**Radio-controlled bait boat: product brief**

**Who needs it**
- Carp anglers who fish farther out than they can cast accurately. The boat takes one load of bait and a baited rig to a chosen spot, drops both on command and comes back.

**Goals**
- 20,000 boats a year.
- One load of 1.5 kg, with room for at least 0.9 litre. The fishing line must run free as the load goes.
- All usual baits, loose or sticky. The boat stays upright and afloat throughout the drop.
- The load stays aboard if power or signal is lost.
- 5,000 drops without a repair.
- 0.8 m/s laden, and able to turn within its own length.
- Radio reach of 200 m.
- 2 hours of ordinary trips on one charge.

**Limits**
- Packed, with the aerial off: 570 x 300 x 190 mm at most.
- Ready to run, without bait: 2.2 kg at most.
- Carried laden in one hand; the carrying point takes a 100 N snatch.

**Surroundings**
- Fresh water, rain, ripples, weed and loose line. The angler clears the propulsion on the bank with one screwdriver.
- Used at night: the angler must see which way the boat is heading, and its battery state when it is ashore.

**Must work with**
- Our 7.4 V lithium-ion charger, which has an XT60 lead. The battery comes out without tools.
- The 2.4 GHz band, to EN 300 328. The handset is a separate project.

**Making it**
- We mould plastics and assemble in house. Regular suppliers cover machining, castings, sheet metal, extrusion, thermoforming, springs and wire, rubber, plating, circuit boards, cable sets and catalogue parts.

---

**A load nearly as heavy as the boat**

The brief allows 2.2 kg for the boat and asks it to carry 1.5 kg. Where the load sits, and how it leaves, therefore decides the layout.

Trapdoors in the bottom would drop the bait straight down, but they need a well through the hull. A litre of bait takes a plan area of about 149 x 173 mm, and every 20 mm of draught over that area costs half a litre of buoyancy. The line would also leave beside the propellers. I choose a closed hull with a hopper in a deck recess, tipping over the stern. The line leaves through a 3 mm slit in the hopper's aft wall.

The price is trim. The bait's weight acts about 120 mm from the stern of a 510 mm boat. I put the battery forward of the middle, at 307 mm, and make the keel hollow. The keel adds about 240 cm³ of buoyancy centred 170 mm from the stern, and ashore the boat stands on it and on the propeller guards. I estimate 25 mm between the water and the deck joint at the stern with 1.5 kg aboard, and about 14 mm at worst as loose bait goes. Both figures need a float test.

**Tipping 1.5 kg with a small servo**

The full hopper needs 14.7 N x 0.090 m = 1.3 N m for the bait, and about 1.4 N m with its own weight. A 9 g servo is rated at 0.06 N m. Driving the hopper directly would take a servo more than 20 times as strong. Instead the angler's hand stores the energy when shutting the hopper, and the servo only releases it.

Two stock spring hinges carry the hopper but give only 0.1 N m each. Between them, on the same axis, I put a torsion spring. Its legs push with 78 N at 20 mm, or 1.56 N m. After friction, the three springs give about 1.65 N m against the 1.4 needed with the hopper shut. The tightest point comes later. At 30° open the lift spring has unwound from 125° to 95° and gives 1.56 x 95 / 125 = 1.19 N m, so the three give at most 1.28 N m after friction, against 1.4 x cos 30° = 1.21 N m. That does not cover the spring's tolerance. Before release the lift spring must be made stronger, and its torque and stress worked out over the whole swing.

The spring is 2.5 x 1.7 mm flat stainless wire, coiled on edge. Bending stress is 6 x 1,560 / (1.7 x 2.5²) = 880 MPa, and the coil's curvature adds about a sixth. Round 2.5 mm wire would be worse, at 32 x 1,560 / (π x 2.5³) = 1,020 MPa before curvature. Even with flat wire, the spring's life must be proved by test. Its arbor is a bought rotary damper, which slows the hopper before it meets the deck. Stamped stainless pieces take the spring's legs, so that their tips do not dig into the ABS.

The hopper swings 121°. Its aft wall then becomes a chute sloping 32° down, with its lip about 2 mm inside the stern edge.

A sprung acetal bolt overlaps the front rim by 2.7 mm. The servo's crank draws it 4.0 mm, and its pin can only push the bolt open, so the hopper stays latched, and can be snapped shut, with the power off. The pull is about 13 N on a 3 mm arm, or 0.04 N m. Friction in the spindle could raise that to 0.07 N m. This is above the servo's rating, but it lasts a fraction of a second and the servo stalls at 0.18 N m. Shutting the hopper takes about 10 N at the front rim, and a few newtons more to push the bolt back.

**Propellers among weed**

One propeller and a rudder would need another servo and another seal, and would steer poorly at a standstill. Two propellers 110 mm apart, of opposite hand, steer by running at different speeds or in opposite directions.

Each is 30 mm across and driven directly by a 380-size motor. At 6,000 rpm the motor's rated 0.012 N m gives 7.5 W, so 15 W for the pair. If laden drag is 5% of weight, the hull needs 1.7 N x 0.8 m/s = 1.4 W. That leaves much room for poor propeller efficiency, but the drag is a guess. The controller limits each motor to 3.3 A, where it gives 0.027 N m.

A level shaft at propeller height would put the motor through the hull's bottom, so the shafts slope at 12°. Each is 3 mm stainless steel in two bronze bushes, inside a greased brass tube with a lip seal at each end. Peak torque stresses the M3 thread root to about 10 MPa. Nylon washers take thrust both ways. A silicone sleeve joins shaft to motor and forgives small errors of line.

The top 8 mm of each propeller runs in a hull tunnel. A moulded guard with slots up to 4.6 mm wide covers the rest from below and from the sides, and four screws release it for clearing line.

**Two shells and one plug**

Hull and deck are ABS mouldings with 2.3 mm walls. Thermoformed shells would be simple at this size, but the design needs screw bosses, a seal groove and hinge seats, and 20,000 a year suits injection tools. The sloping tube seats are drilled in line after moulding, because they do not lie along the mould's opening direction.

Twelve M4 screws close the joint on a 3 mm sponge cord in a 1.9 mm groove, which squeezes it by 37% at the screws. Their heads are let in so that the open hopper lands on the deck.

Hopper, hatch, battery tray and board box are also ABS mouldings. Sheet pieces are stamped, and the small round metal pieces are turned. The propellers are glass-filled nylon, moulded over brass inserts.

All the electrics except the motors and their leads belong to the deck, which is wired on the bench. The board sits in an upside-down box that sheds drips. I use a bought radio module, so that the radio approval does not start from a new circuit. One four-way plug carries the motor leads to the hull, with slack to lift the deck 150 mm. The full load of 7.3 A is close to the 7.5 A of the fuse, but the controller stops a motor after 2 s at its current limit.

A hatch with two thumb screws gives access to the fuse and to a 7.4 V, 5.2 Ah pack with an XT60 plug. White light ahead and blue astern show the heading, and three LEDs under a window in the deck show the charge.

Assembly starts with the shaft tubes, shafts, motors, propellers and guards in the hull. The deck is completed separately, plugged in and screwed down. Battery, hatch and aerial follow.

**Where it stands against the brief**

- Packed size: met, 510 x 270 x 170 mm with the handle folded and the aerial off, against 570 x 300 x 190 mm.
- Mass: to be weighed, 1.99 kg expected.
- Hopper volume: met, just over 1 litre against 0.9.
- Load of 1.5 kg, loose bait: to be tested afloat, once the lift spring's margin is settled.
- Sticky bait: **missed**. A load that clings to the open hopper hangs about 20 mm behind the stern and 205 mm above the keel. I estimate the boat stays upright with up to 0.75 kg stuck there, so sticky mixes must be limited to 0.7 kg. Before release the stern needs enough added buoyancy, within the brief's size and mass, to keep the boat upright with all 1.5 kg stuck there. Its size and shape must be worked out, and the handle's place checked against the new balance. The model does not have this buoyancy yet.
- Line running free: to be tested.
- Load kept without power or signal: met by the sprung bolt.
- 5,000 drops: to be tested, the lift spring first.
- Speed, turning and radio reach: to be tested.
- Running time: 38 Wh / 16 W = 2.4 hours, but the 16 W trip average must be measured.
- Carried laden in one hand: to be tested. From the pieces' masses I estimate that the empty boat balances 206 mm from the stern. With the bait the balance is at (1.99 x 206 + 1.5 x 120) / 3.49 = 169 mm, so a handle over the empty boat's balance would be 37 mm too far forward, and the laden boat would hang stern-down and could spill. The handle therefore spans the hopper, with its pivots on the deck's step 165 mm from the stern. Laden, the boat hangs a few degrees bow-down; empty, about 22°. The handle folds forward over the latch, clear of the hopper's swing. It must be folded before the boat sets off, because a raised bar would stop the hopper.
- 100 N snatch: to be tested. The handle bar sees at most 100 x 204 / 4 / 50.3 = 101 MPa, about half its yield stress; the deck under its mounts is the doubt.
- Clearing weed with one screwdriver: met by the removable guards. How well they keep weed out, and how their tapping screws wear the ABS, is to be tested.
- Rain and ripples: to be tested for leaks. The hopper's recess has no drain and must be tipped out ashore.
- Night visibility and EN 300 328: to be tested.
- Charger and battery change: met, 7.4 V, XT60 and no tools.

design.py (build123d, millimetres) builds the pieces and their assembly, and ends with product, the parts list, where each made piece names the folder of its shop programs. Its other words: bodies: what moves as one, the first standing still; joins: how the copies of a body hold; joints: a tree, each at 0 in the pose drawn; after: joints that move first; holds_by: the pair that keeps a setting, or hand, or load; flexible: thin and springy; stops: copies that meet at the end of a range; followers: pushed along until they touch; springs: their two ends; cables: drawn only; order: each copy with the way it comes from, and how far; show: about six seconds of the product at work; in_place: wound, tied or threaded where it sits; carries: the load of its use; yearly: how many are made in a year; spec: the ratings, loads, sizes and flows of such a product; aside: pushed off its place meanwhile; drives: what moves each axis; tools: tool points with their payload; balances: it walks, flies, swims or balances. Part 1 of 3:

FILE: design.py
"""Radio-controlled bait boat: two propellers, and one sprung hopper that tips over the stern when a servo draws its latch."""

from functools import cache
from math import cos, hypot, radians, sin, sqrt, tan

from build123d import *

# x is to starboard, y forward from the deck's stern edge, z up from the keel.

WALL = 2.3  # hull and deck
THIN = 2.0  # hopper, hatch and bridge
DRAFT = 1.5
PILOT, SMALL_PILOT = 2.3, 1.7  # for tapping screws 2.9 and 2.2
BOSS_D, SMALL_BOSS_D = 6.0, 4.6

# Outlines in plan: half beam, stern, end of the straight side, radius of the bow's sweep, stern corner, tip.
RIM_PLAN = (135, 0, 232, 360, 12, 10)
STEP_PLAN = (116, 20.5, 240, 290, 7, 14)
CABIN_PLAN = (93.5, 10, 226, 245, 0, 0)
SHEER_PLAN = (120, 15, 232, 345, 10, 16)
BELLY_PLAN = (118, 18.5, 229, 284, 14, 17)
BOTTOM_PLAN = (116.5, 21, 222, 215, 17, 22)

# Deck
SKIRT_Z, RIM_Z, STEP_Z, TOP_Z = 103.5, 116, 127, 148.5
UNDER_TOP = TOP_Z - WALL
UNDER_STEP = STEP_Z - WALL
STEP_SLOPE, CABIN_SLOPE = 15, 17
CABIN_AFT, NOSE_Y, NOSE_SLOPE = 32, 345, 14.5
WELL_HALF, WELL_AFT, WELL_FRONT, WELL_Z = 78, 51, 203.6, 112.2
HOOD_AFT, HOOD_FRONT = (412, 11.5, 6.5), (454, 8.5, 13.6)  # bow lamp's fairing: y, half width, height
BOW_LAMP_D, BOW_LAMP_Z = 8, 131.4
GILL = ((67.5, 348), (60.5, 361.5), (52.5, 374))
LAMP_X, LAMP_Y, LAMP_HOLE = 101.5, 51, 7.6
GAUGE_X, GAUGE_Y, GAUGE_W, GAUGE_L = 102, 76, 11, 19
GAUGE_SCREW_Y, GAUGE_BOARD_Z = 16, 119.5
ANTENNA_AT, ANTENNA_TIP = (-65.5, 288), 261
SWITCH_AT = (61.5, 284)
DRAIN_AT, DRAIN_D = (0, 481.5), 4.5
SEAL_RECESS = 1.1  # for the O-rings round the screws that pass through the deck
PEG_X, PEG_D = 30, 4  # they locate the bridge

# Rim screws and seal
SCREW_IN = 7.5
SCREW_X = RIM_PLAN[0] - SCREW_IN
SCREW_ARC = RIM_PLAN[3] - SCREW_IN
BOW_SCREWS = [(SCREW_X - SCREW_ARC * (1 - cos(radians(a))), RIM_PLAN[2] + SCREW_ARC * sin(radians(a))) for a in (2.2, 25.8)]
STERN_SCREW_Y, BOW_SCREW_Y = 7, 499
SIDE_SCREWS = [(114, STERN_SCREW_Y), (SCREW_X, 23), (SCREW_X, 128.5), *BOW_SCREWS]
RIM_SCREWS = [(0, STERN_SCREW_Y), (0, BOW_SCREW_Y), *[(side * x, y) for x, y in SIDE_SCREWS for side in (1, -1)]]
FLANGE_Z = RIM_Z - WALL
HEAD_Z = RIM_Z - 0.5  # the heads are let in, so that the open hopper lands on the deck and not on a screw
RIM_HOLE, RIM_SEAT = 4.8, 8.5  # ISO 273 coarse, and the heads' seats; deck and hull don't shrink quite alike
CORD_D, CORD_OUT, GROOVE_W, GROOVE_DEEP = 3, 0.8, 3.2, 1.9

# Hull
BELLY_Z = 61
BOTTOM_Z, BILGE_R = 26, 14
FLOOR_Z = BOTTOM_Z + WALL
KEEL_Y, KEEL_ROOT, KEEL_SOLE = 170, (262, 42), (236, 36)  # length and width; the hollow keel runs aft and buoys the bait, and ashore the boat stands on it and the guards
KEEL_R, KEEL_ROOT_R = 4, 1.5
TUNNEL_R, TUNNEL_KNEE, TUNNEL_SLOPE, TUNNEL_DROOP = 17.2, 70, 14, 3
LOG_FROM, LOG_TO, LOG_WALL, LOG_BORE = 30, 72, 3.8, 8.1  # channel and bulkhead in which the shaft tube is glued, along the shaft
STAND_W, STAND_T, GUSSET_T = 14, 2, 1.6  # the tube's second seat

# Drive line; distances run forward along the shaft from the middle of the propeller
PROP_X, PROP_Y, PROP_Z, SHAFT_ANGLE = 55, 52, 19, 12
PROP_D, PROP_PITCH, BLADES, PROP_HUB_D, PROP_HUB_L, PROP_INSERT_D = 30, 30, 3, 8, 10, 5
SHAFT_D, SHAFT_L, SHAFT_AFT, SHAFT_THREAD, SHAFT_FLAT, FLAT_L = 2.96, 160, -10, 20.4, 1, 15.5
TUBE_D, TUBE_RAW, TUBE_BORE, TUBE_L, TUBE_SEAT = 8, 6, 6.2, 120, 9
BUSH_BORE, BUSH_D, BUSH_L, BUSH_COLLAR, BUSH_FLANGE, GLAND_L = 3, 6.15, 7, 10, 4, 3
LIP_SEAL_D, LIP_SEAL_L = 6, 2  # radial lip seal 3 x 6 x 2
END_FLOAT, NUT_H, WASHER_T, SET_SCREW_L = 0.3, 4, 0.5, 3
TUBE_AT = PROP_HUB_L / 2 + NUT_H + WASHER_T + END_FLOAT + BUSH_FLANGE
TUBE_END = TUBE_AT + TUBE_L
STAND_Y = PROP_Y + TUBE_END * cos(radians(SHAFT_ANGLE)) - 3.5
HUB_D, HUB_L, SPIGOT_D, SPIGOT_L, HUB_GAP = 10, 7, 6, 6, 2
SLEEVE_D, SLEEVE_BORE, SLEEVE_L = 9, 5, 13
SHAFT_HUB_AT = TUBE_END + BUSH_FLANGE + WASHER_T
MOTOR_HUB_AT = SHAFT_HUB_AT + 2 * (HUB_L + SPIGOT_L) + HUB_GAP
MOTOR_AT = MOTOR_HUB_AT + 4.5
MOTOR_D, MOTOR_L, MOTOR_SHAFT, MOTOR_PILOT, MOTOR_HOLES = 27.7, 38, 2.3, 10, 16.6  # 380-size motor
BRACKET_T, BRACKET_R, BRACKET_W, BRACKET_DROP = 1.2, 1.5, 28, 16
FOOT_W, FOOT_FROM, FOOT_TO, FOOT_HOLE = 50, 8, 24, (19.5, 16)
MOTOR_Y, MOTOR_Z = PROP_Y + MOTOR_AT * cos(radians(SHAFT_ANGLE)), PROP_Z + MOTOR_AT * sin(radians(SHAFT_ANGLE))
BRACKET_SCREWS = [(side * PROP_X + way * FOOT_HOLE[0], MOTOR_Y + FOOT_HOLE[1]) for side in (1, -1) for way in (1, -1)]
GUARD_HALF, GUARD_AFT, GUARD_FRONT, GUARD_KNEE, GUARD_RISE, GUARD_LEAN, GUARD_T = 30, -16, 104, 16, 18, 12, 1.8
GUARD_HOLES = [(way * 25.5, y) for way in (1, -1) for y in (-8, 92)]
GUARD_PILOT_L = 9.5
GUARD_SCREWS = [(side * PROP_X + x, PROP_Y + y) for side in (1, -1) for x, y in GUARD_HOLES]

# Hinges and hopper; the hopper's sizes run from the hinge's axis
HINGE_X, HINGE_Y, HINGE_Z = 38, 29.5, 132.7
HINGE_L, LEAF_W, LEAF_T, BARREL_D, COIL_L, KNUCKLE_GAP, LEAF_HOLE_X, LEAF_HOLE_Y = 38, 16, 1, 5.6, 8, 0.2, 14.5, 10.5  # stock spring hinge, 38 x 32
SEAT_Y, SEAT_L = 11, 13  # the pads that the leaves lie on
LEAF_BACK = BARREL_D / 2
HINGE_SCREWS = [(side * HINGE_X + way * LEAF_HOLE_X, LEAF_HOLE_Y) for side in (1, -1) for way in (1, -1)]
HOPPER_HALF, HOPPER_AFT, HOPPER_FRONT = 74.5, -0.2, 173
HOPPER_FLOOR, HOPPER_RIM_AFT, HOPPER_RIM_FRONT = -19.3, 32.4, 27.9
LEDGE_Y, LEDGE_Z = 22.5, 5.8
SLIT_W, SLIT_DEEP = 3, 9  # the line leaves through this slit in the aft wall
BAND_W, BAND_T = 90, 3.8  # a band thickens the aft wall round the slit
NUT_SEAT, NUT_ROOM = LEDGE_Z + THIN - 0.7, 8.8  # room for a socket
HOPPER_SWING, HOPPER_PRESS = 120.85, 0.4  # open, and pressed past shut so that the bolt can snap over

# The hinges' slim springs lift little more than the hopper. A blackened torsion spring between them lifts the bait; its arbor is a damper, in a cradle on the deck
# Shut, the three springs give 1.65 N m after friction, and the hopper with 1.5 kg asks 1.4. With the hopper open the wire is all but slack.
LIFT_WIRE, LIFT_WIRE_T, LIFT_WIRE_R = 2.5, 1.7, 0.2  # flat wire, coiled on edge: depth, thickness and corner radius
LIFT_COIL, LIFT_TURNS, LIFT_PITCH, LIFT_WIND = 12.1, 14.5, 1.9, 125  # mean diameter, turns and pitch when shut, and degrees wound from free
LIFT_LEG, LIFT_SPLAY, LIFT_NEWTONS = 20, 0.85, 78  # the legs spread, so that their tips bear; the force there when shut
DAMPER_D, DAMPER_END, DAMPER_FLATS, DAMPER_PLAY = 9, 6, 4, 0.1
LIFT_HALF, LIFT_FACE, LIFT_FRONT, LIFT_SCREW_Y, LIFT_SCREW_D = 17.8, 7.6, 21, 11.5, 4.5  # the legs bear on steel, LIFT_FACE under and over the axis
CRADLE_T, CRADLE_AFT, ARM_T, ARM_TOE, ARM_CORNER = 1.5, -3, 1.2, 8, 2
CRADLE_SEAT, ARM_SEAT, CRADLE_PORT = LIFT_FACE + CRADLE_T, LIFT_FACE + ARM_T, ARM_T + 0.2 - LIFT_HALF
# Ears: y, z and radius of each corner, and width, height and corner radius of the eye. The arm's eye is a slot, so that the coil's push goes into the cradle and not into the hopper's aft wall.
KEYED_EAR, KEYED_EYE = [(-5.4, -2, 4), (-5.4, 7, 5), (LIFT_FRONT, -2.5, 1.5)], (DAMPER_END + DAMPER_PLAY, DAMPER_FLATS + DAMPER_PLAY, 0.75)
SADDLE_EAR = [(CRADLE_AFT, -DAMPER_D / 2, 0.75), (DAMPER_D / 2, -DAMPER_D / 2, DAMPER_D / 2), (DAMPER_D / 2, 3.5, 1), (LIFT_FRONT, -2.5, 1.5)]
ARM_EAR, ARM_EYE = [(-4.6, 4, 2.5), (-4.6, -7.6, 3.5), (LIFT_FRONT, 3, 1.5)], (DAMPER_FLATS + DAMPER_PLAY, DAMPER_END + 1.6, 0.75)
BED_HALF, BED_SLOPE, BED_RAMP, BED_T = 17.1, 20, 30, 3.2  # a shallow bed in each ledge; the deck's runs out into the well

# Latch; its sizes run from the boat's middle, abreast of the servo's axis, and from the deck's top
LATCH_Y = 214.5
BRIDGE_HALF, BRIDGE_AFT, BRIDGE_FRONT, BRIDGE_H = 79, -9.5, 15.5, 10.5
BRIDGE_MID = (BRIDGE_AFT + BRIDGE_FRONT) / 2
BRIDGE_SCREW_X = 58
DOME_W, DOME_L, DOME_H = 17, 18, 20
BOLT_HALF, BOLT_AFT, BOLT_FRONT, BOLT_UNDER, BOLT_TOP = 11.5, -7.28, 8.5, 6.8, 8.3
NOSE_HALF, NOSE_TIP, NOSE_TOP, HEAD_FRONT, BOLT_TRAVEL = 4, -14.8, 21, 0.5, 4.6
NOSE_Z = HINGE_Z + HOPPER_RIM_FRONT + 0.06 - TOP_Z
CRANK_R, CRANK_PIN, CRANK_SWING, SPINDLE_D, SPINDLE_L = 3, 3, 90, 7.2, 7.8
SEAL_BORE, SEAL_SEAT, SPINDLE_GUIDE = SPINDLE_D + 2.48, 2, 2.2  # gland for an O-ring 7 x 1.5, and the spindle's bearing under it
SEAL_LEAD, SEAL_LEAD_ANGLE, SEAL_LEAD_R = 1, 20, 0.3  # lead-ins to ISO 3601-2, at the gland's mouth and the spindle's end
SEAL_FLOOR = SEAL_LEAD + SEAL_SEAT
CRANK_X, CRANK_LASH = -2.5, 0.2  # the crank stands to one side, so that its pin pushes on the middle of the bolt
BOLT_PUSH = CRANK_PIN / 2 + CRANK_LASH - CRANK_R * sin(radians(CRANK_SWING / 2))
SPRING_SEAT = BOLT_PUSH + 1.6
LATCH_SPRING_D, LATCH_WIRE, LATCH_SPRING_Z, LATCH_SPRING_FREE = 3.6, 0.4, 4.8, 14.5
LATCH_SPRING_L = BRIDGE_FRONT - THIN - LATCH_SPRING_Z * tan(radians(DRAFT)) - SPRING_SEAT
SERVO_Z, SERVO_MID, SERVO_HOLES, SERVO_EAR, SERVO_EAR_T = 140.4, -5.4, 27.8, -8.3, 2.5  # 9 g servo
SERVO_SCREWS = [(SERVO_MID + way * SERVO_HOLES / 2, 0) for way in (1, -1)]

# Hatch and handle
HATCH_Y, HATCH_W, HATCH_L, HATCH_H, EAR_X, EAR_Z = 286, 78, 98, 9.5, 47.5, 1
COAMING_W, COAMING_L, COAMING_H = 69, 89, 5.5
FOAM_T, FOAM_W, FOAM_BAR_Y = 3, 6, 22
MOUNT_X, MOUNT_Y, MOUNT_D, MOUNT_H, PIVOT_H = 102, 165, 15, 21.5, 15.5  # on the step beside the hopper, just aft of the laden boat's balance
SLOT_W, SLOT_ASTERN, SLOT_FLOOR, MOUNT_THREAD, MOUNT_PAD = 8.6, 0.35, 10.8, 7, 1.2
HANDLE_D, HANDLE_RISE, HANDLE_R, HANDLE_TAIL, HANDLE_CHAMFER = 8, 68.5, 13, 4, 2.8
HANDLE_FOLD = 71.7  # forward from upright; the bar then lies between the latch's dome and the hatch, clear of the hopper's swing
PIVOT_D, SPRING_PIN = 3, 3.01

# Battery, board and box; they all hang under the deck, so that only the motors' plug joins it to the hull
# The pack stands in the front of the hatchway, against the bait's weight. Socket and fuse stand behind it, with 18 of room for a finger on each flat.
BATTERY_Y, BATTERY_W, BATTERY_L, BATTERY_EDGE, STRAP_W, STRAP_T, STRAP_TAB = 21, 38, 70, 2, 20, 1, 11
BATTERY_Z = TOP_Z + COAMING_H - STRAP_T - BATTERY_L  # the strap's top is level with the coaming
TRAY_W, TRAY_L, TRAY_H, TRAY_T, TRAY_BED, SHELF_H = 70, 96, 60.5, 1.6, 7, 50.4
TRAY_Z = BATTERY_Z - TRAY_BED
TRAY_HOLES = [(way * 40, y) for way in (1, -1) for y in (-28, 28)]
POCKET_W, POCKET_L, RIB_Y = 44, 42, 14
PEDESTAL_X, PEDESTAL_Y, PEDESTAL_H, PEDESTAL_L, PANEL_HOLES, PANEL_L, PANEL_T = 16.5, -20, 55, 14, 25, 31, 2.5
PANEL_SCREWS = [(side * PEDESTAL_X + way * PANEL_HOLES / 2, PEDESTAL_Y) for side in (-1, 1) for way in (1, -1)]
WEEP_D, SPOUT_L = 5, 3  # drains; what comes in at the hatch runs to the bilge
POCKET_WEEPS = [(way * 14, BATTERY_Y + y) for way in (1, -1) for y in (-12, 12)]
SHELF_WEEPS = [(way * 28, y) for way in (1, -1) for y in (-41, -8, 41)]
BOX_Y, BOX_Z, BOX_W, BOX_L, BOX_H, BOX_T, BOX_LEG = 374, 115, 83.4, 67.4, 42, 1.6, 11  # upside down, so that it sheds drips
BOX_NOTCH_L, BOX_NOTCH_H, BOX_FOOT_D = 38, 9, 9.6
BOX_FEET = [(x, y) for x in (22, -22) for y in (12, -12)]
BOX_EARS = [(0, BOX_L / 2 + 4), (25, -BOX_L / 2 - 4), (-25, -BOX_L / 2 - 4)]
BOARD_W, BOARD_L, BOARD_R, BOARD_T, BOARD_Z = 76, 60, 3, 1.6, 9.8
BOARD_HOLES = [(x, y) for x in (33.5, -33.5) for y in (25.5, -25.5)]
POWER_SOCKET, MOTOR_SOCKETS = (0, -24.5), [(20, -24), (-20, -24)]
SERVO_SOCKET, GAUGE_SOCKET, LAMP_SOCKETS = (21.5, 25), (-21, 25), [(10.5, 25), (1, 25), (-8.5, 25)]
XT30_PITCH, VH_PITCH, PIN_ROW = 5, 3.96, 0.5
RADIO_AT, COAX_AT = (0, 11.2), (5, 15.2)
GAUGE_BOARD_W, GAUGE_BOARD_L, GAUGE_BOARD_R, GAUGE_HOLE, GAUGE_WIRE_X, GAUGE_WIRE_PITCH = 12, 39, 2, 2.4, -3.6, 3.6


def slope(angle):
    return tan(radians(angle))


def both(x, y):
    return [(x, y), (-x, y)]


def moved(spots, dx, dy):
    return [(x + dx, y + dy) for x, y in spots]


def across(y):
    """A plane across the boat that faces forward; its x is to port and its y is up."""
    return Plane((0, y, 0), (-1, 0, 0), (0, 1, 0))


def shaft_plane(side, along=0):
    """A plane square to a propeller shaft; it faces forward and its y is up."""
    way = (0, cos(radians(SHAFT_ANGLE)), sin(radians(SHAFT_ANGLE)))
    return Plane((side * PROP_X, PROP_Y, PROP_Z), (-1, 0, 0), way).offset(along)


# Features that many pieces share; each works on the piece that is being built.


def posts(spots, root, tip, d, mode=Mode.ADD, draft=0.75):
    """Drafted round posts, d across at the tip."""
    wide = d / 2 + abs(tip - root) * slope(draft)
    with Locations(*[(x, y, (root + tip) / 2) for x, y in spots]):
        Cone(*((wide, d / 2) if tip > root else (d / 2, wide)), abs(tip - root), mode=mode)


def rods(spots, z0, z1, d, mode=Mode.ADD):
    with Locations(*[(x, y, (z0 + z1) / 2) for x, y in spots]):
        Cylinder(d / 2, abs(z1 - z0), mode=mode)


def holes(spots, z0, z1, d):
    rods(spots, z0, z1, d, Mode.SUBTRACT)


def pad(spots, width, length, root, tip, draft=0, corner=0, mode=Mode.ADD):
    """Rectangular blocks that narrow from root to tip."""
    with BuildSketch(Plane.XY.offset(root)) as face:
        with Locations(*spots):
            RectangleRounded(width, length, corner) if corner else Rectangle(width, length)
    faces = [f if tip > root else -f for f in face.sketch.faces()]
    extrude(faces, amount=abs(tip - root), taper=draft, mode=mode)


def turned(*points, mode=Mode.ADD):
    """A body of revolution about z through (radius, z) points."""
    with BuildSketch(Plane.XZ) as section:
        Polygon(*points, align=None)
    revolve(section.sketch, Axis.Z, mode=mode)


def hexagon(flats, z0, z1, mode=Mode.ADD):
    with BuildSketch(Plane.XY.offset(z0)) as face:
        RegularPolygon(flats / 2, 6, major_radius=False)
    extrude(face.sketch, amount=z1 - z0, mode=mode)


def serrated(outer, inner, teeth, z0, z1, mode=Mode.ADD):
    """A spline or straight knurl."""
    with BuildSketch(Plane.XY.offset(z0)) as face:
        Polygon(*[Vector((inner if k % 2 else outer) / 2, 0).rotate(Axis.Z, k * 180 / teeth) for k in range(2 * teeth)], align=None)
    extrude(face.sketch, amount=z1 - z0, mode=mode)


def top_edges(piece):
    return piece.faces().sort_by(Axis.Z)[-1].outer_wire().edges()


def bottom_edges(piece):
    return piece.faces().sort_by(Axis.Z)[0].outer_wire().edges()


def outline(plan, z, inset=0):
    """A boat-shaped face at height z."""
    half, stern, shoulder, sweep, corner, tip = plan
    half, sweep, stern = half - inset, sweep - inset, stern + inset
    bow = shoulder + sqrt(sweep**2 - (sweep - half) ** 2)
    with BuildSketch(Plane.XY.offset(z)) as face:
        with BuildLine():
            Polyline((-half, shoulder), (-half, stern), (half, stern), (half, shoulder))
            for side in (1, -1):
                TangentArc((side * half, shoulder), (0, bow), tangent=(0, 1))
        make_face()
        if corner:
            fillet(face.vertices().group_by(Axis.Y)[0], corner - inset)
            fillet(face.vertices().group_by(Axis.Y)[-1], tip - inset)
    return face.sketch


def arch(plane, radius, legs, lean=3):
    """A round-topped section with spreading legs."""
    x, y = radius * cos(radians(lean)), radius * sin(radians(lean))
    foot = x + (legs + y) * slope(lean)
    with BuildSketch(plane) as face:
        with BuildLine():
            Polyline((-x, y), (-foot, -legs), (foot, -legs), (x, y))
            ThreePointArc((x, y), (0, radius), (-x, y))
        make_face()
    return face.sketch


# Hull and deck. Each is an outer body less the same body drawn in by its wall.


def tunnel(side, inset):
    """The water passage over a propeller."""
    run = 150
    with BuildLine(Plane.YZ.offset(side * PROP_X)) as path:
        FilletPolyline((-10, PROP_Z - TUNNEL_DROOP), (0, PROP_Z - TUNNEL_DROOP), (PROP_Y - 8, PROP_Z), (TUNNEL_KNEE, PROP_Z), (TUNNEL_KNEE + run, PROP_Z - run * slope(TUNNEL_SLOPE)), radius=80)
    with BuildPart() as passage:
        sweep(arch(Plane((side * PROP_X, -10, PROP_Z - TUNNEL_DROOP), (-1, 0, 0), (0, 1, 0)), TUNNEL_R + inset, 25), path.line)
        extrude(arch(shaft_plane(side, LOG_FROM), LOG_BORE / 2 + 0.1 + inset, 14), amount=LOG_TO - LOG_FROM + LOG_WALL * inset / WALL)
    return passage.part


@cache
def hull_body(inset=0):
    with BuildPart() as body:
        loft([outline(BOTTOM_PLAN, BOTTOM_Z + inset, inset * 0.8), outline(BELLY_PLAN, BELLY_Z + inset * 0.4, inset), outline(SHEER_PLAN, FLANGE_Z, inset)])
        fillet(bottom_edges(body), BILGE_R - inset)
        for (length, width), z in ((KEEL_SOLE, 0), (KEEL_ROOT, BOTTOM_Z + 2)):
            with BuildSketch(Plane.XY.offset(z + inset)):
                with Locations((0, KEEL_Y)):
                    SlotOverall(length - inset, width - 1.5 * inset, rotation=90)
        loft(ruled=True)
        fillet(body.faces().filter_by(Plane.XY).sort_by(Axis.Z)[1].inner_wires()[0].edges(), KEEL_ROOT_R + inset)
        fillet(bottom_edges(body), KEEL_R - inset)
        for side in (1, -1):
            add(tunnel(side, inset), mode=Mode.SUBTRACT)
    return body.part


def tube_stand(side):
    """A plate that is drilled in line with the bulkhead. Its gussets slope square to the shaft, and the inner bush's collar stops on them."""
    top = shaft_plane(side, TUBE_END).origin.Z + TUBE_D / 2 + 2
    with BuildPart() as stand:
        pad(moved(both(LOG_BORE / 2 + GUSSET_T / 2 + 0.4, 0), side * PROP_X, STAND_Y + 6), GUSSET_T + 0.4, 12, FLOOR_Z - 1, top, 0.6)
        split(bisect_by=shaft_plane(side, TUBE_END), keep=Keep.BOTTOM)
        pad([(side * PROP_X, STAND_Y)], STAND_W, STAND_T + 0.5, FLOOR_Z - 1, top, 0.6)
    return stand.part


@cache
def moulded_hull():
    groove_z = FLANGE_Z - GROOVE_DEEP
    with BuildPart() as hull:
        add(hull_body())
        extrude(outline(RIM_PLAN, FLANGE_Z, WALL + 0.8), amount=-WALL)
        extrude(outline(SHEER_PLAN, FLANGE_Z, -CORD_OUT - GROOVE_W / 2 - 1.6), amount=-GROOVE_DEEP - 1.8)
        posts(RIM_SCREWS, FLANGE_Z - 1, FLANGE_Z - 7, 8.4)
        add(hull_body(WALL), mode=Mode.SUBTRACT)
        groove = outline(SHEER_PLAN, groove_z, -CORD_OUT - GROOVE_W / 2) - outline(SHEER_PLAN, groove_z, -CORD_OUT + GROOVE_W / 2)
        extrude(groove, amount=GROOVE_DEEP, mode=Mode.SUBTRACT)
        holes(RIM_SCREWS, FLANGE_Z - 7, FLANGE_Z, 5)
        for side in (1, -1):
            add(tube_stand(side))
        posts(BRACKET_SCREWS, FLOOR_Z - 1, MOTOR_Z - BRACKET_DROP, BOSS_D)
        posts(BRACKET_SCREWS, MOTOR_Z - BRACKET_DROP, FLOOR_Z, PILOT - 0.1, Mode.SUBTRACT, 0.55)
        posts(GUARD_SCREWS, FLOOR_Z - 1, BOTTOM_Z + GUARD_PILOT_L + THIN, BOSS_D)
        posts(GUARD_SCREWS, BOTTOM_Z, BOTTOM_Z + GUARD_PILOT_L, PILOT - 0.1, Mode.SUBTRACT, 0.55)
    return hull.part


def make_hull():
    with BuildPart() as hull:
        add(moulded_hull())
        with Locations(*[shaft_plane(side, LOG_TO - 0.1) for side in (1, -1)]):
            Cylinder(LOG_BORE / 2, TUBE_END - LOG_TO, align=(Align.CENTER, Align.CENTER, Align.MIN), mode=Mode.SUBTRACT)
    return hull.part


def cabin(inset):
    """The deck's upper step, which slopes down to a point."""
    foot, top = STEP_Z - 7, TOP_Z - inset
    knee = NOSE_Y - inset * slope(NOSE_SLOPE / 2)
    with BuildPart() as step:
        extrude(outline(CABIN_PLAN, foot, inset / cos(radians(CABIN_SLOPE)) - 7 * slope(CABIN_SLOPE)), amount=TOP_Z + 1 - foot, taper=CABIN_SLOPE)
        with BuildSketch(Plane.YZ) as side:
            Polygon((CABIN_AFT + inset, foot), (knee + (top - foot) / slope(NOSE_SLOPE), foot), (knee, top), (CABIN_AFT + inset + 1.4, top), align=None)
            fillet(side.vertices().group_by(Axis.Y)[-1].sort_by(Axis.X)[-1], 120 - inset)
        extrude(amount=RIM_PLAN[0], both=True, mode=Mode.INTERSECT)
        if inset == 0:
            crown = [f for f in step.faces() if f.normal_at().Z > 0.9]
            fillet([e for f in crown for e in f.edges() if abs(e.center().X) > 1], 3)
    return step.part


def well(inset):
    """The hopper's well, open astern above the ledge that carries the hinges."""
    half, front, floor, ledge = WELL_HALF + inset, WELL_FRONT + inset, WELL_Z - inset, STEP_Z - inset
    high = TOP_Z + 5 - floor
    with BuildPart() as room:
        with BuildSketch(Plane.YZ):
            Polygon((WELL_AFT - inset + 1, floor), (front, floor), (front + high * slope(DRAFT), floor + high), (0, floor + high), (0, ledge), (WELL_AFT - inset, ledge), align=None)
        extrude(amount=RIM_PLAN[0], both=True)
        with BuildSketch(Plane.XZ) as section:
            Polygon((-half, floor), (half, floor), (half + high * slope(DRAFT), floor + high), (-half - high * slope(DRAFT), floor + high), align=None)
        extrude(amount=-300, mode=Mode.INTERSECT)
        fillet(bottom_edges(room), 1.5 + inset)
    return room.part


def lamp_hood(inset):
    base = STEP_Z - 2
    with BuildPart() as hood:
        for (y, half, high), shift in ((HOOD_AFT, 0), (HOOD_FRONT, -inset)):
            with BuildSketch(Plane((0, y + shift, base), (-1, 0, 0), (0, 1, 0.05))):
                with BuildLine():
                    w = half - inset
                    Spline((w, 0), (0, high - inset), (-w, 0), tangents=((-0.1, 1), (-1, 0), (-0.1, -1)), tangent_scalars=(1.2, 1.0, 1.2))
                    Polyline((-w, 0), (-w - 0.3, -3), (w + 0.3, -3), (w, 0))
                make_face()
        loft(ruled=True)
    return hood.part


def lift_bed(seat, front, grow=0):
    """A recess under the hinge's axis, for the lift's cradle or arm, with a ramp at its aft end."""
    floor, top = -seat - grow, STEP_Z - HINGE_Z + 0.5
    high, half, aft = top - floor, BED_HALF + grow * slope(45 - BED_SLOPE / 2), CRADLE_AFT - 0.3 - grow * slope(45 - BED_RAMP / 2)
    with BuildPart() as bed:
        with BuildSketch(Plane.YZ):
            Polygon((aft, floor), (front + grow, floor), (front + grow + high * slope(DRAFT), top), (aft - high * slope(BED_RAMP), top), align=None)
        extrude(amount=HOPPER_HALF, both=True)
        with BuildSketch(Plane.XZ):
            Polygon((-half, floor), (half, floor), (half + high * slope(BED_SLOPE), top), (-half - high * slope(BED_SLOPE), top), align=None)
        extrude(amount=HOPPER_HALF, both=True, mode=Mode.INTERSECT)
    return bed.part


@cache
def deck_body(inset=0):
    with BuildPart() as body:
        extrude(outline(RIM_PLAN, SKIRT_Z, inset), amount=RIM_Z - inset - SKIRT_Z, taper=2)
        if inset == 0:
            fillet(top_edges(body), 1.8)
        extrude(outline(STEP_PLAN, RIM_Z - 3, inset / cos(radians(STEP_SLOPE)) - 3 * slope(STEP_SLOPE)), amount=STEP_Z - inset - RIM_Z + 3, taper=STEP_SLOPE)
        fillet(top_edges(body), 3 - inset)
        if inset == 0:
            chamfer(body.faces().filter_by(Plane.XY).sort_by(Axis.Z)[1].inner_wires()[0].edges(), 0.7)
        add(cabin(inset))
        add(lamp_hood(inset))
        add(well(inset), mode=Mode.SUBTRACT)
        add(HINGE * lift_bed(CRADLE_SEAT, LIFT_FRONT + 5, inset), mode=Mode.SUBTRACT)
    return body.part


def ledge_ribs():
    """Under each hinge screw a rib ties the ledge to the rim and to the well's floor."""
    aft, front, top = STEP_PLAN[1] + 1.2, WELL_AFT - 0.5, HINGE_Z - LEAF_BACK - 1
    seat_aft, seat_front = (HINGE_Y + SEAT_Y + way * (SEAT_L / 2 - 1) for way in (-1, 1))
    with BuildPart() as ribs:
        with BuildSketch(Plane.YZ):
            Polygon((aft, FLANGE_Z), (front, WELL_Z - WALL), (front - 0.5, STEP_Z - 1), (seat_front, STEP_Z - 1), (seat_front, top), (seat_aft, top), (seat_aft, STEP_Z - 1), (aft + 3.5, STEP_Z - 1), align=None)
        extrude(amount=WELL_HALF, both=True)
        pad([(x, HINGE_Y) for x, _ in HINGE_SCREWS], 1.9, 2 * WELL_AFT, top + 1, WELL_Z - WALL - 1, 0.6, mode=Mode.INTERSECT)
    return ribs.part


def bow_lamp_hole():
    with BuildPart(across(HOOD_FRONT[0] - WALL - 1)) as bore:
        with Locations((0, BOW_LAMP_Z)):
            Cylinder(BOW_LAMP_D / 2 + 0.05, 120, align=(Align.CENTER, Align.CENTER, Align.MIN))
    return bore.part


@cache
def make_deck():
    hinge_screws, thumb_screws, mounts = moved(HINGE_SCREWS, 0, HINGE_Y), both(EAR_X, HATCH_Y), both(MOUNT_X, MOUNT_Y)
    servo_screws, gauge_screws = moved(SERVO_SCREWS, CRANK_X, LATCH_Y), [(GAUGE_X, GAUGE_Y + way * GAUGE_SCREW_Y) for way in (1, -1)]
    leaf_seat, latch, hatch, bridge_screws = HINGE_Z - LEAF_BACK, [(CRANK_X, LATCH_Y)], [(0, HATCH_Y)], both(BRIDGE_SCREW_X, LATCH_Y + BRIDGE_MID)
    lift_seat, lift_screw = HINGE_Z - CRADLE_SEAT, [(0, HINGE_Y + LIFT_SCREW_Y)]
    with BuildPart() as deck:
        add(deck_body())
        add(deck_body(WALL), mode=Mode.SUBTRACT)
        holes(RIM_SCREWS, FLANGE_Z, RIM_Z, RIM_HOLE)
        holes(RIM_SCREWS, HEAD_Z, RIM_Z, RIM_SEAT)
        # Gills beside the nose
        with BuildSketch(Plane.XY.offset(STEP_Z)):
            for side in (1, -1):
                with BuildLine() as line:
                    ThreePointArc(*[(side * x, y) for x, y in GILL])
                SlotArc(line.wire(), 2.2)
        extrude(amount=0.9, taper=25)
        # Hinge seats, with blind bosses for the inserts
        pad(both(HINGE_X, HINGE_Y + SEAT_Y), HINGE_L + 1, SEAT_L, STEP_Z, leaf_seat, 10)
        pad(both(HINGE_X, HINGE_Y + SEAT_Y), HINGE_L - 3.6, SEAT_L - 4.6, UNDER_STEP, leaf_seat - WALL, 5, mode=Mode.SUBTRACT)
        add(ledge_ribs())
        posts(hinge_screws, leaf_seat - 1, leaf_seat - 8.8, 7.6)
        holes(hinge_screws, leaf_seat - 7, leaf_seat, 4)
        # The lift cradle's blind boss
        posts(lift_screw, lift_seat - 1, lift_seat - 9.3, 9)
        holes(lift_screw, lift_seat - 7.5, lift_seat, 5)
        # Bosses for the battery tray and the board box
        for spots, foot in ((moved(TRAY_HOLES, 0, HATCH_Y), TRAY_Z + TRAY_H), (moved(BOX_FEET, 0, BOX_Y), BOX_Z + BOX_LEG)):
            for x, y in spots:
                roof = UNDER_TOP - max(y - NOSE_Y, 0) * slope(NOSE_SLOPE)
                posts([(x, y)], roof + 1, foot, BOSS_D)
                posts([(x, y)], foot, roof, PILOT - 0.1, Mode.SUBTRACT, 0.55)
        # Hatch coaming and thumb screw bosses
        pad(hatch, COAMING_W, COAMING_L, TOP_Z, TOP_Z + COAMING_H, DRAFT, 5)
        pad(hatch, COAMING_W - 2 * WALL, COAMING_L - 2 * WALL, UNDER_TOP, TOP_Z + COAMING_H, DRAFT, 5 - WALL, Mode.SUBTRACT)
        posts(thumb_screws, TOP_Z, TOP_Z + EAR_Z, 10)
        posts(thumb_screws, TOP_Z - 1, TOP_Z - 8.5, 9)
        holes(thumb_screws, TOP_Z - 6.7, TOP_Z + EAR_Z, 5)
        # Handle pads, antenna, switch and drain
        posts(mounts, STEP_Z - 1, UNDER_STEP - MOUNT_PAD, 17, draft=30)
        holes(mounts, UNDER_STEP - MOUNT_PAD, STEP_Z, 4.5)
        holes(mounts, STEP_Z - SEAL_RECESS, STEP_Z, 7.8)
        holes([ANTENNA_AT], UNDER_TOP, TOP_Z, 6.5)  # SMA bulkhead socket
        holes([SWITCH_AT], UNDER_TOP, TOP_Z, 6.2)
        holes([DRAIN_AT], FLANGE_Z, RIM_Z, DRAIN_D)
        # Latch: O-ring gland, servo posts, spring rest, pegs and screw holes for the bridge
        posts(latch, TOP_Z - 1, TOP_Z - SEAL_FLOOR - SPINDLE_GUIDE, 13)
        posts(servo_screws, TOP_Z - 1, SERVO_Z + SERVO_EAR, SMALL_BOSS_D, draft=0.55)
        posts(servo_screws, SERVO_Z + SERVO_EAR, UNDER_TOP - 2, SMALL_PILOT - 0.15, Mode.SUBTRACT, 0.55)
        holes(latch, TOP_Z - SEAL_FLOOR - SPINDLE_GUIDE, TOP_Z, SPINDLE_D + 0.25)
        holes(latch, TOP_Z - SEAL_FLOOR, TOP_Z, SEAL_BORE)
        posts(latch, TOP_Z, TOP_Z - SEAL_LEAD, SEAL_BORE, Mode.SUBTRACT, SEAL_LEAD_ANGLE)
        fillet(deck.faces(Select.LAST).filter_by(GeomType.CONE).edges().filter_by(GeomType.CIRCLE), SEAL_LEAD_R)
        pad([(0, LATCH_Y + 9.7)], 1.6, 6.4, TOP_Z, TOP_Z + LATCH_SPRING_Z - LATCH_SPRING_D / 2 - 0.2, DRAFT)
        posts(both(PEG_X, LATCH_Y + BRIDGE_MID), TOP_Z, TOP_Z + COAMING_H, PEG_D)
        holes(bridge_screws, UNDER_TOP, TOP_Z, 3.2)
        holes(bridge_screws, TOP_Z - SEAL_RECESS, TOP_Z, 6.8)
        # Lamps and gauge
        holes(both(LAMP_X, LAMP_Y), UNDER_STEP, STEP_Z, LAMP_HOLE)
        add(bow_lamp_hole(), mode=Mode.SUBTRACT)
        pad([(GAUGE_X, GAUGE_Y)], GAUGE_W + 0.3, GAUGE_L + 0.3, UNDER_STEP, STEP_Z, 0, 1.6, Mode.SUBTRACT)
        posts(gauge_screws, STEP_Z - 1, GAUGE_BOARD_Z, SMALL_BOSS_D)
        holes(gauge_screws, GAUGE_BOARD_Z, UNDER_STEP + 0.5, SMALL_PILOT)
    return deck.part


def make_rim_seal():
    """Sponge cord with its ends bonded, soft enough not to bow the rim between its screws."""
    path = outline(SHEER_PLAN, 0, -CORD_OUT).wire()
    with BuildPart() as cord:
        with BuildSketch(Plane(path @ 0, z_dir=path % 0)):
            Circle(CORD_D / 2)
        sweep(path=path)
    return cord.part


# Hopper and hinges


def hopper_rim():
    """The plane of the hopper's rim, a little lower at the front."""
    return Plane((0, HOPPER_AFT, HOPPER_RIM_AFT), (1, 0, 0), (0, HOPPER_RIM_AFT - HOPPER_RIM_FRONT, HOPPER_FRONT - HOPPER_AFT))


@cache
def hopper_body(inset=0):
    floor, ledge = HOPPER_FLOOR + inset, LEDGE_Z + inset
    with BuildPart() as body:
        pad([(0, (HOPPER_AFT + HOPPER_FRONT) / 2)], 2 * (HOPPER_HALF - inset), HOPPER_FRONT - HOPPER_AFT - 2 * inset, HOPPER_RIM_AFT + 1, floor, DRAFT, 5.5 - inset)
        with BuildSketch(Plane.YZ) as step:
            Polygon((HOPPER_AFT - 1, ledge), (HOPPER_AFT - 1, floor - 1), (LEDGE_Y + inset + 1.5, floor - 1), (LEDGE_Y + inset, ledge), align=None)
            fillet(step.vertices().group_by(Axis.Y)[-1].sort_by(Axis.X)[-1], 1.2 + inset)
        extrude(amount=HOPPER_HALF, both=True, mode=Mode.SUBTRACT)
        fillet(bottom_edges(body), 3.2 - inset)
    return body.part


def line_slit():
    with BuildPart() as slit:
        with BuildSketch(across(HOPPER_AFT - 4)) as face:
            with Locations((0, HOPPER_RIM_AFT)):
                Polygon((-SLIT_W / 2, 0.5), (-0.4 * SLIT_W, -SLIT_DEEP), (0.4 * SLIT_W, -SLIT_DEEP), (SLIT_W / 2, 0.5), align=None)
            fillet(face.vertices().group_by(Axis.Y)[0], 0.38 * SLIT_W)
        extrude(amount=10)
    return slit.part


def hopper_bed(grow=0):
    """The lift arm's recess in the ledge, open astern."""
    return FLIP * lift_bed(ARM_SEAT, LIFT_FRONT + 0.2, grow)


@cache
def make_hopper():
    with BuildPart() as hopper:
        add(hopper_body())
        add(hopper_body(THIN), mode=Mode.SUBTRACT)
        split(bisect_by=hopper_rim(), keep=Keep.BOTTOM)
        pad([(0, HOPPER_AFT + 1 + BAND_T / 2)], BAND_W, BAND_T, LEDGE_Z + 1, HOPPER_RIM_AFT - SLIT_DEEP / 2, DRAFT)
        pad([(0, LEDGE_Y / 2 + 1)], 2 * (BED_HALF + 2.2), LEDGE_Y + 2, LEDGE_Z - 1, ARM_SEAT + BED_T, DRAFT)  # carries the lift arm
        add(hopper_body(), mode=Mode.INTERSECT)
        add(line_slit(), mode=Mode.SUBTRACT)
        add(hopper_bed(), mode=Mode.SUBTRACT)
        holes([(0, LIFT_SCREW_Y)], ARM_SEAT, ARM_SEAT + BED_T, LIFT_SCREW_D)
        pad(both(HINGE_X, SEAT_Y), HINGE_L + 1, SEAT_L, LEDGE_Z, LEAF_BACK, 10)
        pad(both(HINGE_X, SEAT_Y), 2 * LEAF_HOLE_X - 8, SEAT_L - 4, LEAF_BACK, LEDGE_Z, 5, mode=Mode.SUBTRACT)
        holes(HINGE_SCREWS, LEAF_BACK, LEDGE_Z + THIN, 3.4)
        posts(HINGE_SCREWS, ARM_SEAT + BED_T, NUT_SEAT, NUT_ROOM, Mode.SUBTRACT, 6)
    return hopper.part


@cache
def lift_wire():
    """The spring's centre line, from the tip that bears on the cradle to the one that lifts the arm."""
    long, lean = (LIFT_TURNS - LIFT_SPLAY / 180) * LIFT_PITCH, radians(LIFT_SPLAY)
    start = Plane(((CRADLE_PORT + LIFT_HALF + long) / 2, 0, 0), (0, -sin(lean), -cos(lean)), (-1, 0, 0))
    coil = Edge.make_helix(LIFT_PITCH, long, LIFT_COIL / 2).moved(Location(start))
    tips = [coil @ end + Vector(0, cos(lean), way * sin(lean)) * LIFT_LEG for end, way in ((0, -1), (1, 1))]
    return Wire([Edge.make_line(tips[0], coil @ 0), coil, Edge.make_line(coil @ 1, tips[1])])


@cache
def make_lift_spring():
    """As it sits with the hopper shut; shutting winds it tighter."""
    path = lift_wire()
    with BuildPart() as spring:
        with BuildSketch(Plane.YZ.offset((path @ 1).X - LIFT_WIRE_T / 2)):
            Circle((LIFT_COIL + LIFT_WIRE) / 2)
            Circle((LIFT_COIL - LIFT_WIRE) / 2, mode=Mode.SUBTRACT)
        extrude(amount=(path @ 0).X - (path @ 1).X + LIFT_WIRE_T)
        for end, way in ((0, 1), (1, -1)):
            with BuildSketch(Plane(path @ end, (1, 0, 0), way * (path % end))):
                RectangleRounded(LIFT_WIRE_T, LIFT_WIRE, LIFT_WIRE_R)
            extrude(amount=LIFT_LEG - LIFT_WIRE / 2)
    return spring.part


def bent_ear(x, way, face, thick, aft, corners, eye=None):
    """An ear whose outside lies at x, on the starboard (1) or port (-1) end of a foot whose face lies at that z. It is bent toward the hinge's axis, at a radius of one thickness."""
    up = 1 if face < 0 else -1
    heel, root = x - 2 * way * thick, face + up * thick
    with BuildSketch(Plane.YZ.offset(heel)) as section:
        with Locations(((aft + LIFT_FRONT) / 2, face - up * thick / 2)):
            Rectangle(LIFT_FRONT - aft, thick)
    revolve(section.sketch, Axis((heel, 0, root), (0, -way * up, 0)), 90)
    with BuildSketch(Plane.YZ.offset(x)) as ear:
        Polygon((aft, root), *[corner[:2] for corner in corners], (LIFT_FRONT, root), align=None)
        for y, z, radius in corners:
            fillet(ear.vertices().sort_by_distance((y, z, 0))[0], radius)
        if eye:
            RectangleRounded(*eye, mode=Mode.SUBTRACT)
    extrude(ear.sketch, amount=thick, dir=(-way, 0, 0))


def make_lift_cradle():
    """One ear keys the damper's barrel, and the other is a saddle for it."""
    with BuildPart() as cradle:
        pad([((CRADLE_PORT + LIFT_HALF) / 2, (CRADLE_AFT + LIFT_FRONT) / 2)], LIFT_HALF - CRADLE_PORT - 4 * CRADLE_T, LIFT_FRONT - CRADLE_AFT, -CRADLE_SEAT, -LIFT_FACE)
        holes([(0, LIFT_SCREW_Y)], -CRADLE_SEAT, -LIFT_FACE, LIFT_SCREW_D)
        bent_ear(LIFT_HALF, 1, -LIFT_FACE, CRADLE_T, CRADLE_AFT, KEYED_EAR, KEYED_EYE)
        bent_ear(CRADLE_PORT, -1, -LIFT_FACE, CRADLE_T, CRADLE_AFT, SADDLE_EAR)
    return cradle.part


def make_lift_arm():
    """Its ear turns the damper's shaft, and the spring's leg bears on its foot."""
    heel = 2 * ARM_T - LIFT_HALF
    with BuildPart() as arm:
        with BuildSketch(Plane.XY.offset(LIFT_FACE)) as foot:
            with Locations((heel, 0)):
                Rectangle(ARM_TOE - heel, LIFT_FRONT, align=Align.MIN)
            fillet(foot.vertices().group_by(Axis.X)[-1], ARM_CORNER)
            with Locations((0, LIFT_SCREW_Y)):
                Circle(LIFT_SCREW_D / 2, mode=Mode.SUBTRACT)
        extrude(amount=ARM_T)
        bent_ear(-LIFT_HALF, -1, LIFT_FACE, ARM_T, 0, ARM_EAR, ARM_EYE)
    return arm.part


# Latch


@cache
def bridge_body(inset=0):
    dome_y = BRIDGE_AFT + 0.6 + DOME_L / 2
    with BuildPart() as body:
        pad([(0, BRIDGE_MID)], 2 * (BRIDGE_HALF - inset), BRIDGE_FRONT - BRIDGE_AFT - 2 * inset, 0, BRIDGE_H - inset, DRAFT, 2.6 - inset)
        if inset == 0:
            fillet(top_edges(body), 0.8)
        with BuildSketch(Plane.XY.offset(BRIDGE_H - THIN)):
            with Locations((0, dome_y)):
                SlotOverall(DOME_L - 1.7 * inset, DOME_W - 1.7 * inset, rotation=90)
        extrude(amount=DOME_H - BRIDGE_H + THIN - 0.85 * inset, taper=5)
        fillet(top_edges(body), 6.5 - 0.85 * inset)
    return body.part


def bolt_slot():
    """The opening for the bolt's head; it widens upward."""
    front = HEAD_FRONT + BOLT_TRAVEL
    with BuildPart() as slot:
        pad([(0, front - 10)], 2 * NOSE_HALF + 1, 20.6, DOME_H + 1, -1, 0.75)
    return slot.part


@cache
def make_latch_bridge():
    roof, screws, pegs = BRIDGE_H - THIN, both(BRIDGE_SCREW_X, BRIDGE_MID), both(PEG_X, BRIDGE_MID)
    with BuildPart() as bridge:
        add(bridge_body())
        add(bridge_body(THIN), mode=Mode.SUBTRACT)
        pad(both(BOLT_HALF + 0.9, BRIDGE_MID), 1.3, BRIDGE_FRONT - BRIDGE_AFT - THIN, roof + 0.5, 0.3, 0.75)
        posts(screws, roof + 0.5, 0, BOSS_D)
        pad(screws, 1.3, BRIDGE_FRONT - BRIDGE_AFT - THIN, roof + 0.5, 0, 0.75)  # these ribs take the screws' clamp past the O-rings
        holes(screws, 0, roof, PILOT)
        posts(pegs, roof + 0.5, 0.3, PEG_D + 2.8)
        posts(pegs, 0, roof, PEG_D + 0.15, Mode.SUBTRACT)
        add(bolt_slot(), mode=Mode.SUBTRACT)
    return bridge.part

def bolt_head(inset=0):
    """The ramped head, with a nose that lies over the hopper's rim."""
    with BuildPart() as head:
        with BuildSketch(Plane.YZ):
            with BuildLine():
                tip, top, front = (NOSE_TIP + 1.6 * inset, NOSE_Z + 1.6 - 0.5 * inset), (-3.5, NOSE_TOP - inset), HEAD_FRONT - inset
                under = [(tip[0] - 0.1, NOSE_Z), (BOLT_AFT - 0.3, NOSE_Z), (BOLT_AFT - 0.2, BOLT_UNDER)] if inset == 0 else [(tip[0] - 0.3, 2)]
                Polyline(tip, *under, (front, under[-1][1]), (front - 0.3, NOSE_TOP - 2.5 - 0.7 * inset))
                RadiusArc(tip, top, 16)
                RadiusArc(top, (front - 0.3, NOSE_TOP - 2.5 - 0.7 * inset), 4 - inset)
            make_face()
        extrude(amount=NOSE_HALF, both=True)
        pad([(0, -5)], 2 * (NOSE_HALF - inset) + 0.2, 30, 2, NOSE_TOP + 1, 1, mode=Mode.INTERSECT)
    return head.part


@cache
def make_latch_bolt():
    middle, length, lowest = (BOLT_AFT + BOLT_FRONT) / 2, BOLT_FRONT - BOLT_AFT, LATCH_SPRING_Z - LATCH_SPRING_D / 2
    with BuildPart() as bolt:
        pad([(0, middle)], 2 * BOLT_HALF, length, BOLT_UNDER, BOLT_TOP)
        pad(both(BOLT_HALF - 0.85, middle), 1.7, length, BOLT_UNDER, 0.2, 1)
        add(bolt_head())
        add(bolt_head(1.7), mode=Mode.SUBTRACT)
        # Channel for the spring; the crank's pin pushes on its end wall, and is free to stay behind
        pad([(0, (BOLT_PUSH + BOLT_FRONT) / 2)], LATCH_SPRING_D + 3.4, BOLT_FRONT - BOLT_PUSH, BOLT_UNDER, lowest, 1)
        pad([(0, SPRING_SEAT + 5)], LATCH_SPRING_D + 0.6, 10, lowest, BOLT_UNDER, 0.75, mode=Mode.SUBTRACT)
    return bolt.part


@cache
def make_latch_crank():
    with BuildPart() as crank:
        rods([(0, 0)], 0.2, 2.5, 11)
        posts([(CRANK_R, 0)], 2.5, BOLT_UNDER - 0.3, CRANK_PIN - 0.1, draft=0.6)
        rods([(0, 0)], SEAL_LEAD - SPINDLE_L, 0.2, SPINDLE_D)
        posts([(0, 0)], SEAL_LEAD - SPINDLE_L, -SPINDLE_L, SPINDLE_D - 2 * SEAL_LEAD * slope(SEAL_LEAD_ANGLE), draft=SEAL_LEAD_ANGLE)
        fillet(crank.edges().filter_by(GeomType.CIRCLE).filter_by_position(Axis.Z, -SPINDLE_L - 0.1, 0), SEAL_LEAD_R)
        rods([(0, 0)], 0.2 - SEAL_LEAD, 0.2, 9)  # this collar keeps the O-ring down in its seat, off the gland's lead-in
        posts([(0, 0)], -SPINDLE_L + 3, 0.6, 3, Mode.SUBTRACT, 1)
        serrated(4.76, 4.26, 20, -SPINDLE_L, -SPINDLE_L + 3, Mode.SUBTRACT)  # tight on the servo's spline, 4.8 x 20 teeth
    return crank.part


def make_latch_spring():
    with BuildPart() as spring:
        rods([(0, 0)], 0, LATCH_SPRING_L, LATCH_SPRING_D)
        holes([(0, 0)], 0, LATCH_SPRING_L, LATCH_SPRING_D - 2 * LATCH_WIRE)
    return spring.part


# Hatch, handle and small deck fittings


@cache
def hatch_body(inset=0):
    with BuildPart() as body:
        pad([(0, 0)], HATCH_W - 2 * inset, HATCH_L - 2 * inset, EAR_Z, HATCH_H - inset, 3, 6 - inset)
        fillet(top_edges(body), 2.4 - inset)
    return body.part


@cache
def make_hatch():
    with BuildPart() as hatch:
        add(hatch_body())
        with BuildSketch(Plane.XY.offset(EAR_Z)):
            SlotCenterToCenter(2 * EAR_X, 11)
        extrude(amount=2.4, taper=3)
        add(hatch_body(THIN), mode=Mode.SUBTRACT)
        holes(both(EAR_X, 0), 0, HATCH_H, 4.5)
    return hatch.part


def hatch_seal_sizes():
    """Width, length and corner radius of the foam ring, and middle, width, length and corner radius of its three windows."""
    w, l = COAMING_W - WALL + FOAM_W, COAMING_L - WALL + FOAM_W
    edges = (FOAM_W / 2 - l / 2, -FOAM_BAR_Y, FOAM_BAR_Y, l / 2 - FOAM_W / 2)
    return (w, l, 7), [((a + b) / 2, w - 2 * FOAM_W, b - a - FOAM_W, 2) for a, b in zip(edges, edges[1:])]


def make_hatch_seal():
    """A cross bar holds the battery down, whichever way round the hatch is put on."""
    outer, windows = hatch_seal_sizes()
    with BuildPart() as seal:
        with BuildSketch():
            RectangleRounded(*outer)
            for y, *sizes in windows:
                with Locations((0, y)):
                    RectangleRounded(*sizes, mode=Mode.SUBTRACT)
        extrude(amount=FOAM_T)
    return seal.part


def make_handle():
    with BuildPart() as handle:
        with BuildLine(Plane.XZ) as bar:
            FilletPolyline((-MOUNT_X, -HANDLE_TAIL), (-MOUNT_X, HANDLE_RISE), (MOUNT_X, HANDLE_RISE), (MOUNT_X, -HANDLE_TAIL), radius=HANDLE_R)
        with BuildSketch(Plane((-MOUNT_X, 0, -HANDLE_TAIL))):
            Circle(HANDLE_D / 2)
        sweep(path=bar.line)
        chamfer(handle.edges().group_by(Axis.Z)[0], HANDLE_CHAMFER)
        Cylinder(PIVOT_D / 2, 3 * MOUNT_X, rotation=(0, 90, 0), mode=Mode.SUBTRACT)
    return handle.part


MOUNT_CROWN, MOUNT_DRILL = 4.5, 8.6


def make_handle_mount():
    with BuildPart() as mount:
        rods([(0, 0)], 0, MOUNT_H, MOUNT_D)
        fillet(top_edges(mount), MOUNT_CROWN)
        chamfer(bottom_edges(mount), 0.4)
        with BuildSketch(Plane.XY.offset(SLOT_FLOOR)):
            with Locations((0, MOUNT_D / 2 - SLOT_ASTERN)):
                SlotCenterToCenter(MOUNT_D, SLOT_W, rotation=90)
        extrude(amount=MOUNT_H, mode=Mode.SUBTRACT)
        with Locations((0, 0, PIVOT_H)):
            Cylinder(PIVOT_D / 2, MOUNT_D + 1, rotation=(0, 90, 0), mode=Mode.SUBTRACT)
        turned((0, 0), (2, 0), (2, MOUNT_THREAD), (1.65, MOUNT_THREAD), (1.65, MOUNT_DRILL), (0, MOUNT_DRILL + 1.65 / slope(70)), mode=Mode.SUBTRACT)  # M4
    return mount.part


LED_SEAT = -2.5


def make_lamp_holder():
    with BuildPart() as holder:
        turned((2.55, LED_SEAT), (LAMP_HOLE / 2 - 0.1, LED_SEAT), (LAMP_HOLE / 2 - 0.05, 0), (4.6, 0), (4.5, 1.2), (3.7, 2), (2.6, 2))
    return holder.part


def make_gauge_window():
    with BuildPart() as window:
        pad([(0, 0)], GAUGE_W + 3.6, GAUGE_L + 5, -1.2, 0, 0, 2.5)
        pad([(0, 0)], GAUGE_W, GAUGE_L, 0, WALL + 0.6, 2, 1.5)
        pad([(0, 0)], GAUGE_W - 3, GAUGE_L - 3, -1.2, WALL - 0.9, 2, 0.6, Mode.SUBTRACT)
    return window.part


def make_drain_plug():
    r = DRAIN_D / 2
    with BuildPart() as plug:
        turned((0, -4.6), (r - 0.6, -4.6), (r + 0.45, -WALL - 0.5), (r + 0.3, -WALL), (r + 0.3, 0), (3.4, 0), (3.2, 6), (0, 6))
        fillet(top_edges(plug), 2)
    return plug.part


# Drive line. Round pieces lie along z, which points forward in the boat.

BLADE_FROM, BLADE_TO = -4.2, 4.2
INSERT_BORE, INSERT_FLAT = SHAFT_D + 0.08, SHAFT_FLAT + 0.04


def twisted(face, hand):
    """A flat face screwed through the blades' height at the propeller's pitch."""
    high = BLADE_TO - BLADE_FROM
    start = face.rotate(Axis.Z, hand * 360 * BLADE_FROM / PROP_PITCH).moved(Pos(0, 0, BLADE_FROM))
    return Solid.extrude_linear_with_rotation(start, (0, 0, 0), (0, 0, high), hand * 360 * high / PROP_PITCH)


@cache
def right_propeller():
    tip, half = PROP_D / 2, PROP_HUB_L / 2
    with BuildSketch() as section:
        Polygon((2.5, -0.8), (tip + 1, -1.75), (tip + 1, 1.75), (2.5, 0.8), align=None)
    with BuildPart() as blade:
        add(twisted(section.sketch.face(), 1))
        with BuildSketch(Plane.XY.offset(-half)):
            with Locations((tip - 6.2, 0)):
                Ellipse(6.2, 5.2)
        extrude(amount=PROP_HUB_L, mode=Mode.INTERSECT)
    with BuildPart() as propeller:
        rods([(0, 0)], -half, half, PROP_HUB_D)
        chamfer(bottom_edges(propeller), 0.8)
        with PolarLocations(0, BLADES):
            add(blade.part)
        holes([(0, 0)], -half, half, PROP_INSERT_D)
    return propeller.part


def make_propeller_insert():
    """A knurled brass hub. The shaft's flat drives it, and the two nuts clamp it metal to metal."""
    half = PROP_HUB_L / 2
    with BuildPart() as insert:
        rods([(0, 0)], -half, half, PROP_INSERT_D)
        with BuildSketch(Plane.XY.offset(-half)):
            Circle(INSERT_BORE / 2)
            split(bisect_by=Plane.ZX.offset(INSERT_FLAT), keep=Keep.BOTTOM)
        extrude(amount=PROP_HUB_L, mode=Mode.SUBTRACT)
    return insert.part


def make_starboard_propeller():
    return right_propeller()


def make_port_propeller():
    with BuildPart() as propeller:
        add(right_propeller())
        mirror(about=Plane.YZ, mode=Mode.REPLACE)
    return propeller.part


def make_shaft():
    with BuildPart() as shaft:
        rods([(0, 0)], 0, SHAFT_L, SHAFT_D)
        chamfer(shaft.edges().filter_by(GeomType.CIRCLE), 0.35)
        pad([(0, SHAFT_FLAT + 1)], SHAFT_D, 2, 0, FLAT_L, mode=Mode.SUBTRACT)  # drives the propeller
    return shaft.part


def make_shaft_tube():
    with BuildPart() as tube:
        rods([(0, 0)], 0, TUBE_L, TUBE_D)
        chamfer(tube.edges().filter_by(GeomType.CIRCLE), 0.3)
        holes([(0, 0)], 0, TUBE_L, TUBE_RAW)
        holes([(0, 0)], 0, TUBE_SEAT, TUBE_BORE)
        holes([(0, 0)], TUBE_L - TUBE_SEAT, TUBE_L, TUBE_BORE)
    return tube.part


def make_bush():
    """Its collar stands on z = 0 and is recessed for a lip seal."""
    with BuildPart() as bush:
        turned((BUSH_BORE / 2, -BUSH_L), (BUSH_D / 2 - 0.3, -BUSH_L), (BUSH_D / 2, 0.6 - BUSH_L), (BUSH_D / 2, 0), (BUSH_COLLAR / 2, 0), (BUSH_COLLAR / 2, BUSH_FLANGE), (BUSH_BORE / 2, BUSH_FLANGE))
        holes([(0, 0)], BUSH_FLANGE - GLAND_L, BUSH_FLANGE, LIP_SEAL_D)
    return bush.part


def coupling_hub(bore):
    """A collar with an M3 set screw, and a knurled spigot for the sleeve."""
    with BuildPart() as hub:
        turned((0, 0), (HUB_D / 2, 0), (HUB_D / 2, HUB_L), (SPIGOT_D / 2, HUB_L), (SPIGOT_D / 2, HUB_L + SPIGOT_L), (0, HUB_L + SPIGOT_L))
        chamfer(top_edges(hub), 0.5)
        holes([(0, 0)], 0, HUB_L + SPIGOT_L, bore)
        with Locations(Plane((0, 0, HUB_L / 2), z_dir=(0, 1, 0))):
            Cylinder(1.5, HUB_D, align=(Align.CENTER, Align.CENTER, Align.MIN), mode=Mode.SUBTRACT)
    return hub.part


def make_shaft_hub():
    return coupling_hub(BUSH_BORE)


def make_motor_hub():
    return coupling_hub(MOTOR_SHAFT)


def make_coupling_sleeve():
    with BuildPart() as sleeve:
        rods([(0, 0)], 0, SLEEVE_L, SLEEVE_D)
        holes([(0, 0)], 0, SLEEVE_L, SLEEVE_BORE)
    return sleeve.part


BRACKET_UP, BRACKET_PILOT = 10, MOTOR_PILOT + 0.2
BRACKET_HEEL = (BRACKET_DROP - BRACKET_T) * slope(SHAFT_ANGLE)
BRACKET_TOE = BRACKET_HEEL + BRACKET_R * slope(45 - SHAFT_ANGLE / 2)
BRACKET_LEG = hypot(BRACKET_HEEL, BRACKET_DROP - BRACKET_T) - (BRACKET_TOE - BRACKET_HEEL)


def make_motor_bracket():
    """Its origin is the middle of the motor's face; the foot is level."""
    lean, foot = radians(SHAFT_ANGLE), BRACKET_T - BRACKET_DROP
    face = Plane((0, 0, 0), (-1, 0, 0), (0, cos(lean), sin(lean)))
    with BuildPart() as bracket:
        with BuildSketch(Plane.XY.offset(foot)) as base:
            with Locations((0, (FOOT_FROM + FOOT_TO) / 2)):
                RectangleRounded(FOOT_W, FOOT_TO - FOOT_FROM, 3)
            with Locations((0, BRACKET_TOE)):
                Rectangle(BRACKET_W, FOOT_FROM, align=(Align.CENTER, Align.MIN))
            with Locations(*both(*FOOT_HOLE)):
                Circle(1.6, mode=Mode.SUBTRACT)
        extrude(amount=-BRACKET_T)
        with BuildSketch(across(BRACKET_TOE)):
            with Locations((0, foot - BRACKET_T / 2)):
                Rectangle(BRACKET_W, BRACKET_T)
        revolve(axis=Axis((0, BRACKET_TOE, foot + BRACKET_R), (-1, 0, 0)), revolution_arc=90 - SHAFT_ANGLE)
        with BuildSketch(face) as upright:
            with Locations((0, (BRACKET_UP - BRACKET_LEG) / 2)):
                Rectangle(BRACKET_W, BRACKET_UP + BRACKET_LEG)
            fillet(upright.vertices().group_by(Axis.Y)[-1], 5)
            Circle(BRACKET_PILOT / 2, mode=Mode.SUBTRACT)  # 380-size motor's pilot and screws
            with Locations(*both(MOTOR_HOLES / 2, 0)):
                Circle(1.35, mode=Mode.SUBTRACT)
        extrude(amount=-BRACKET_T)
    return bracket.part


GUARD_SLOT, GUARD_PITCH, GUARD_SLOTS, GUARD_FIRST, GUARD_SPINE = 4.6, 7, 12, -7, 2.4
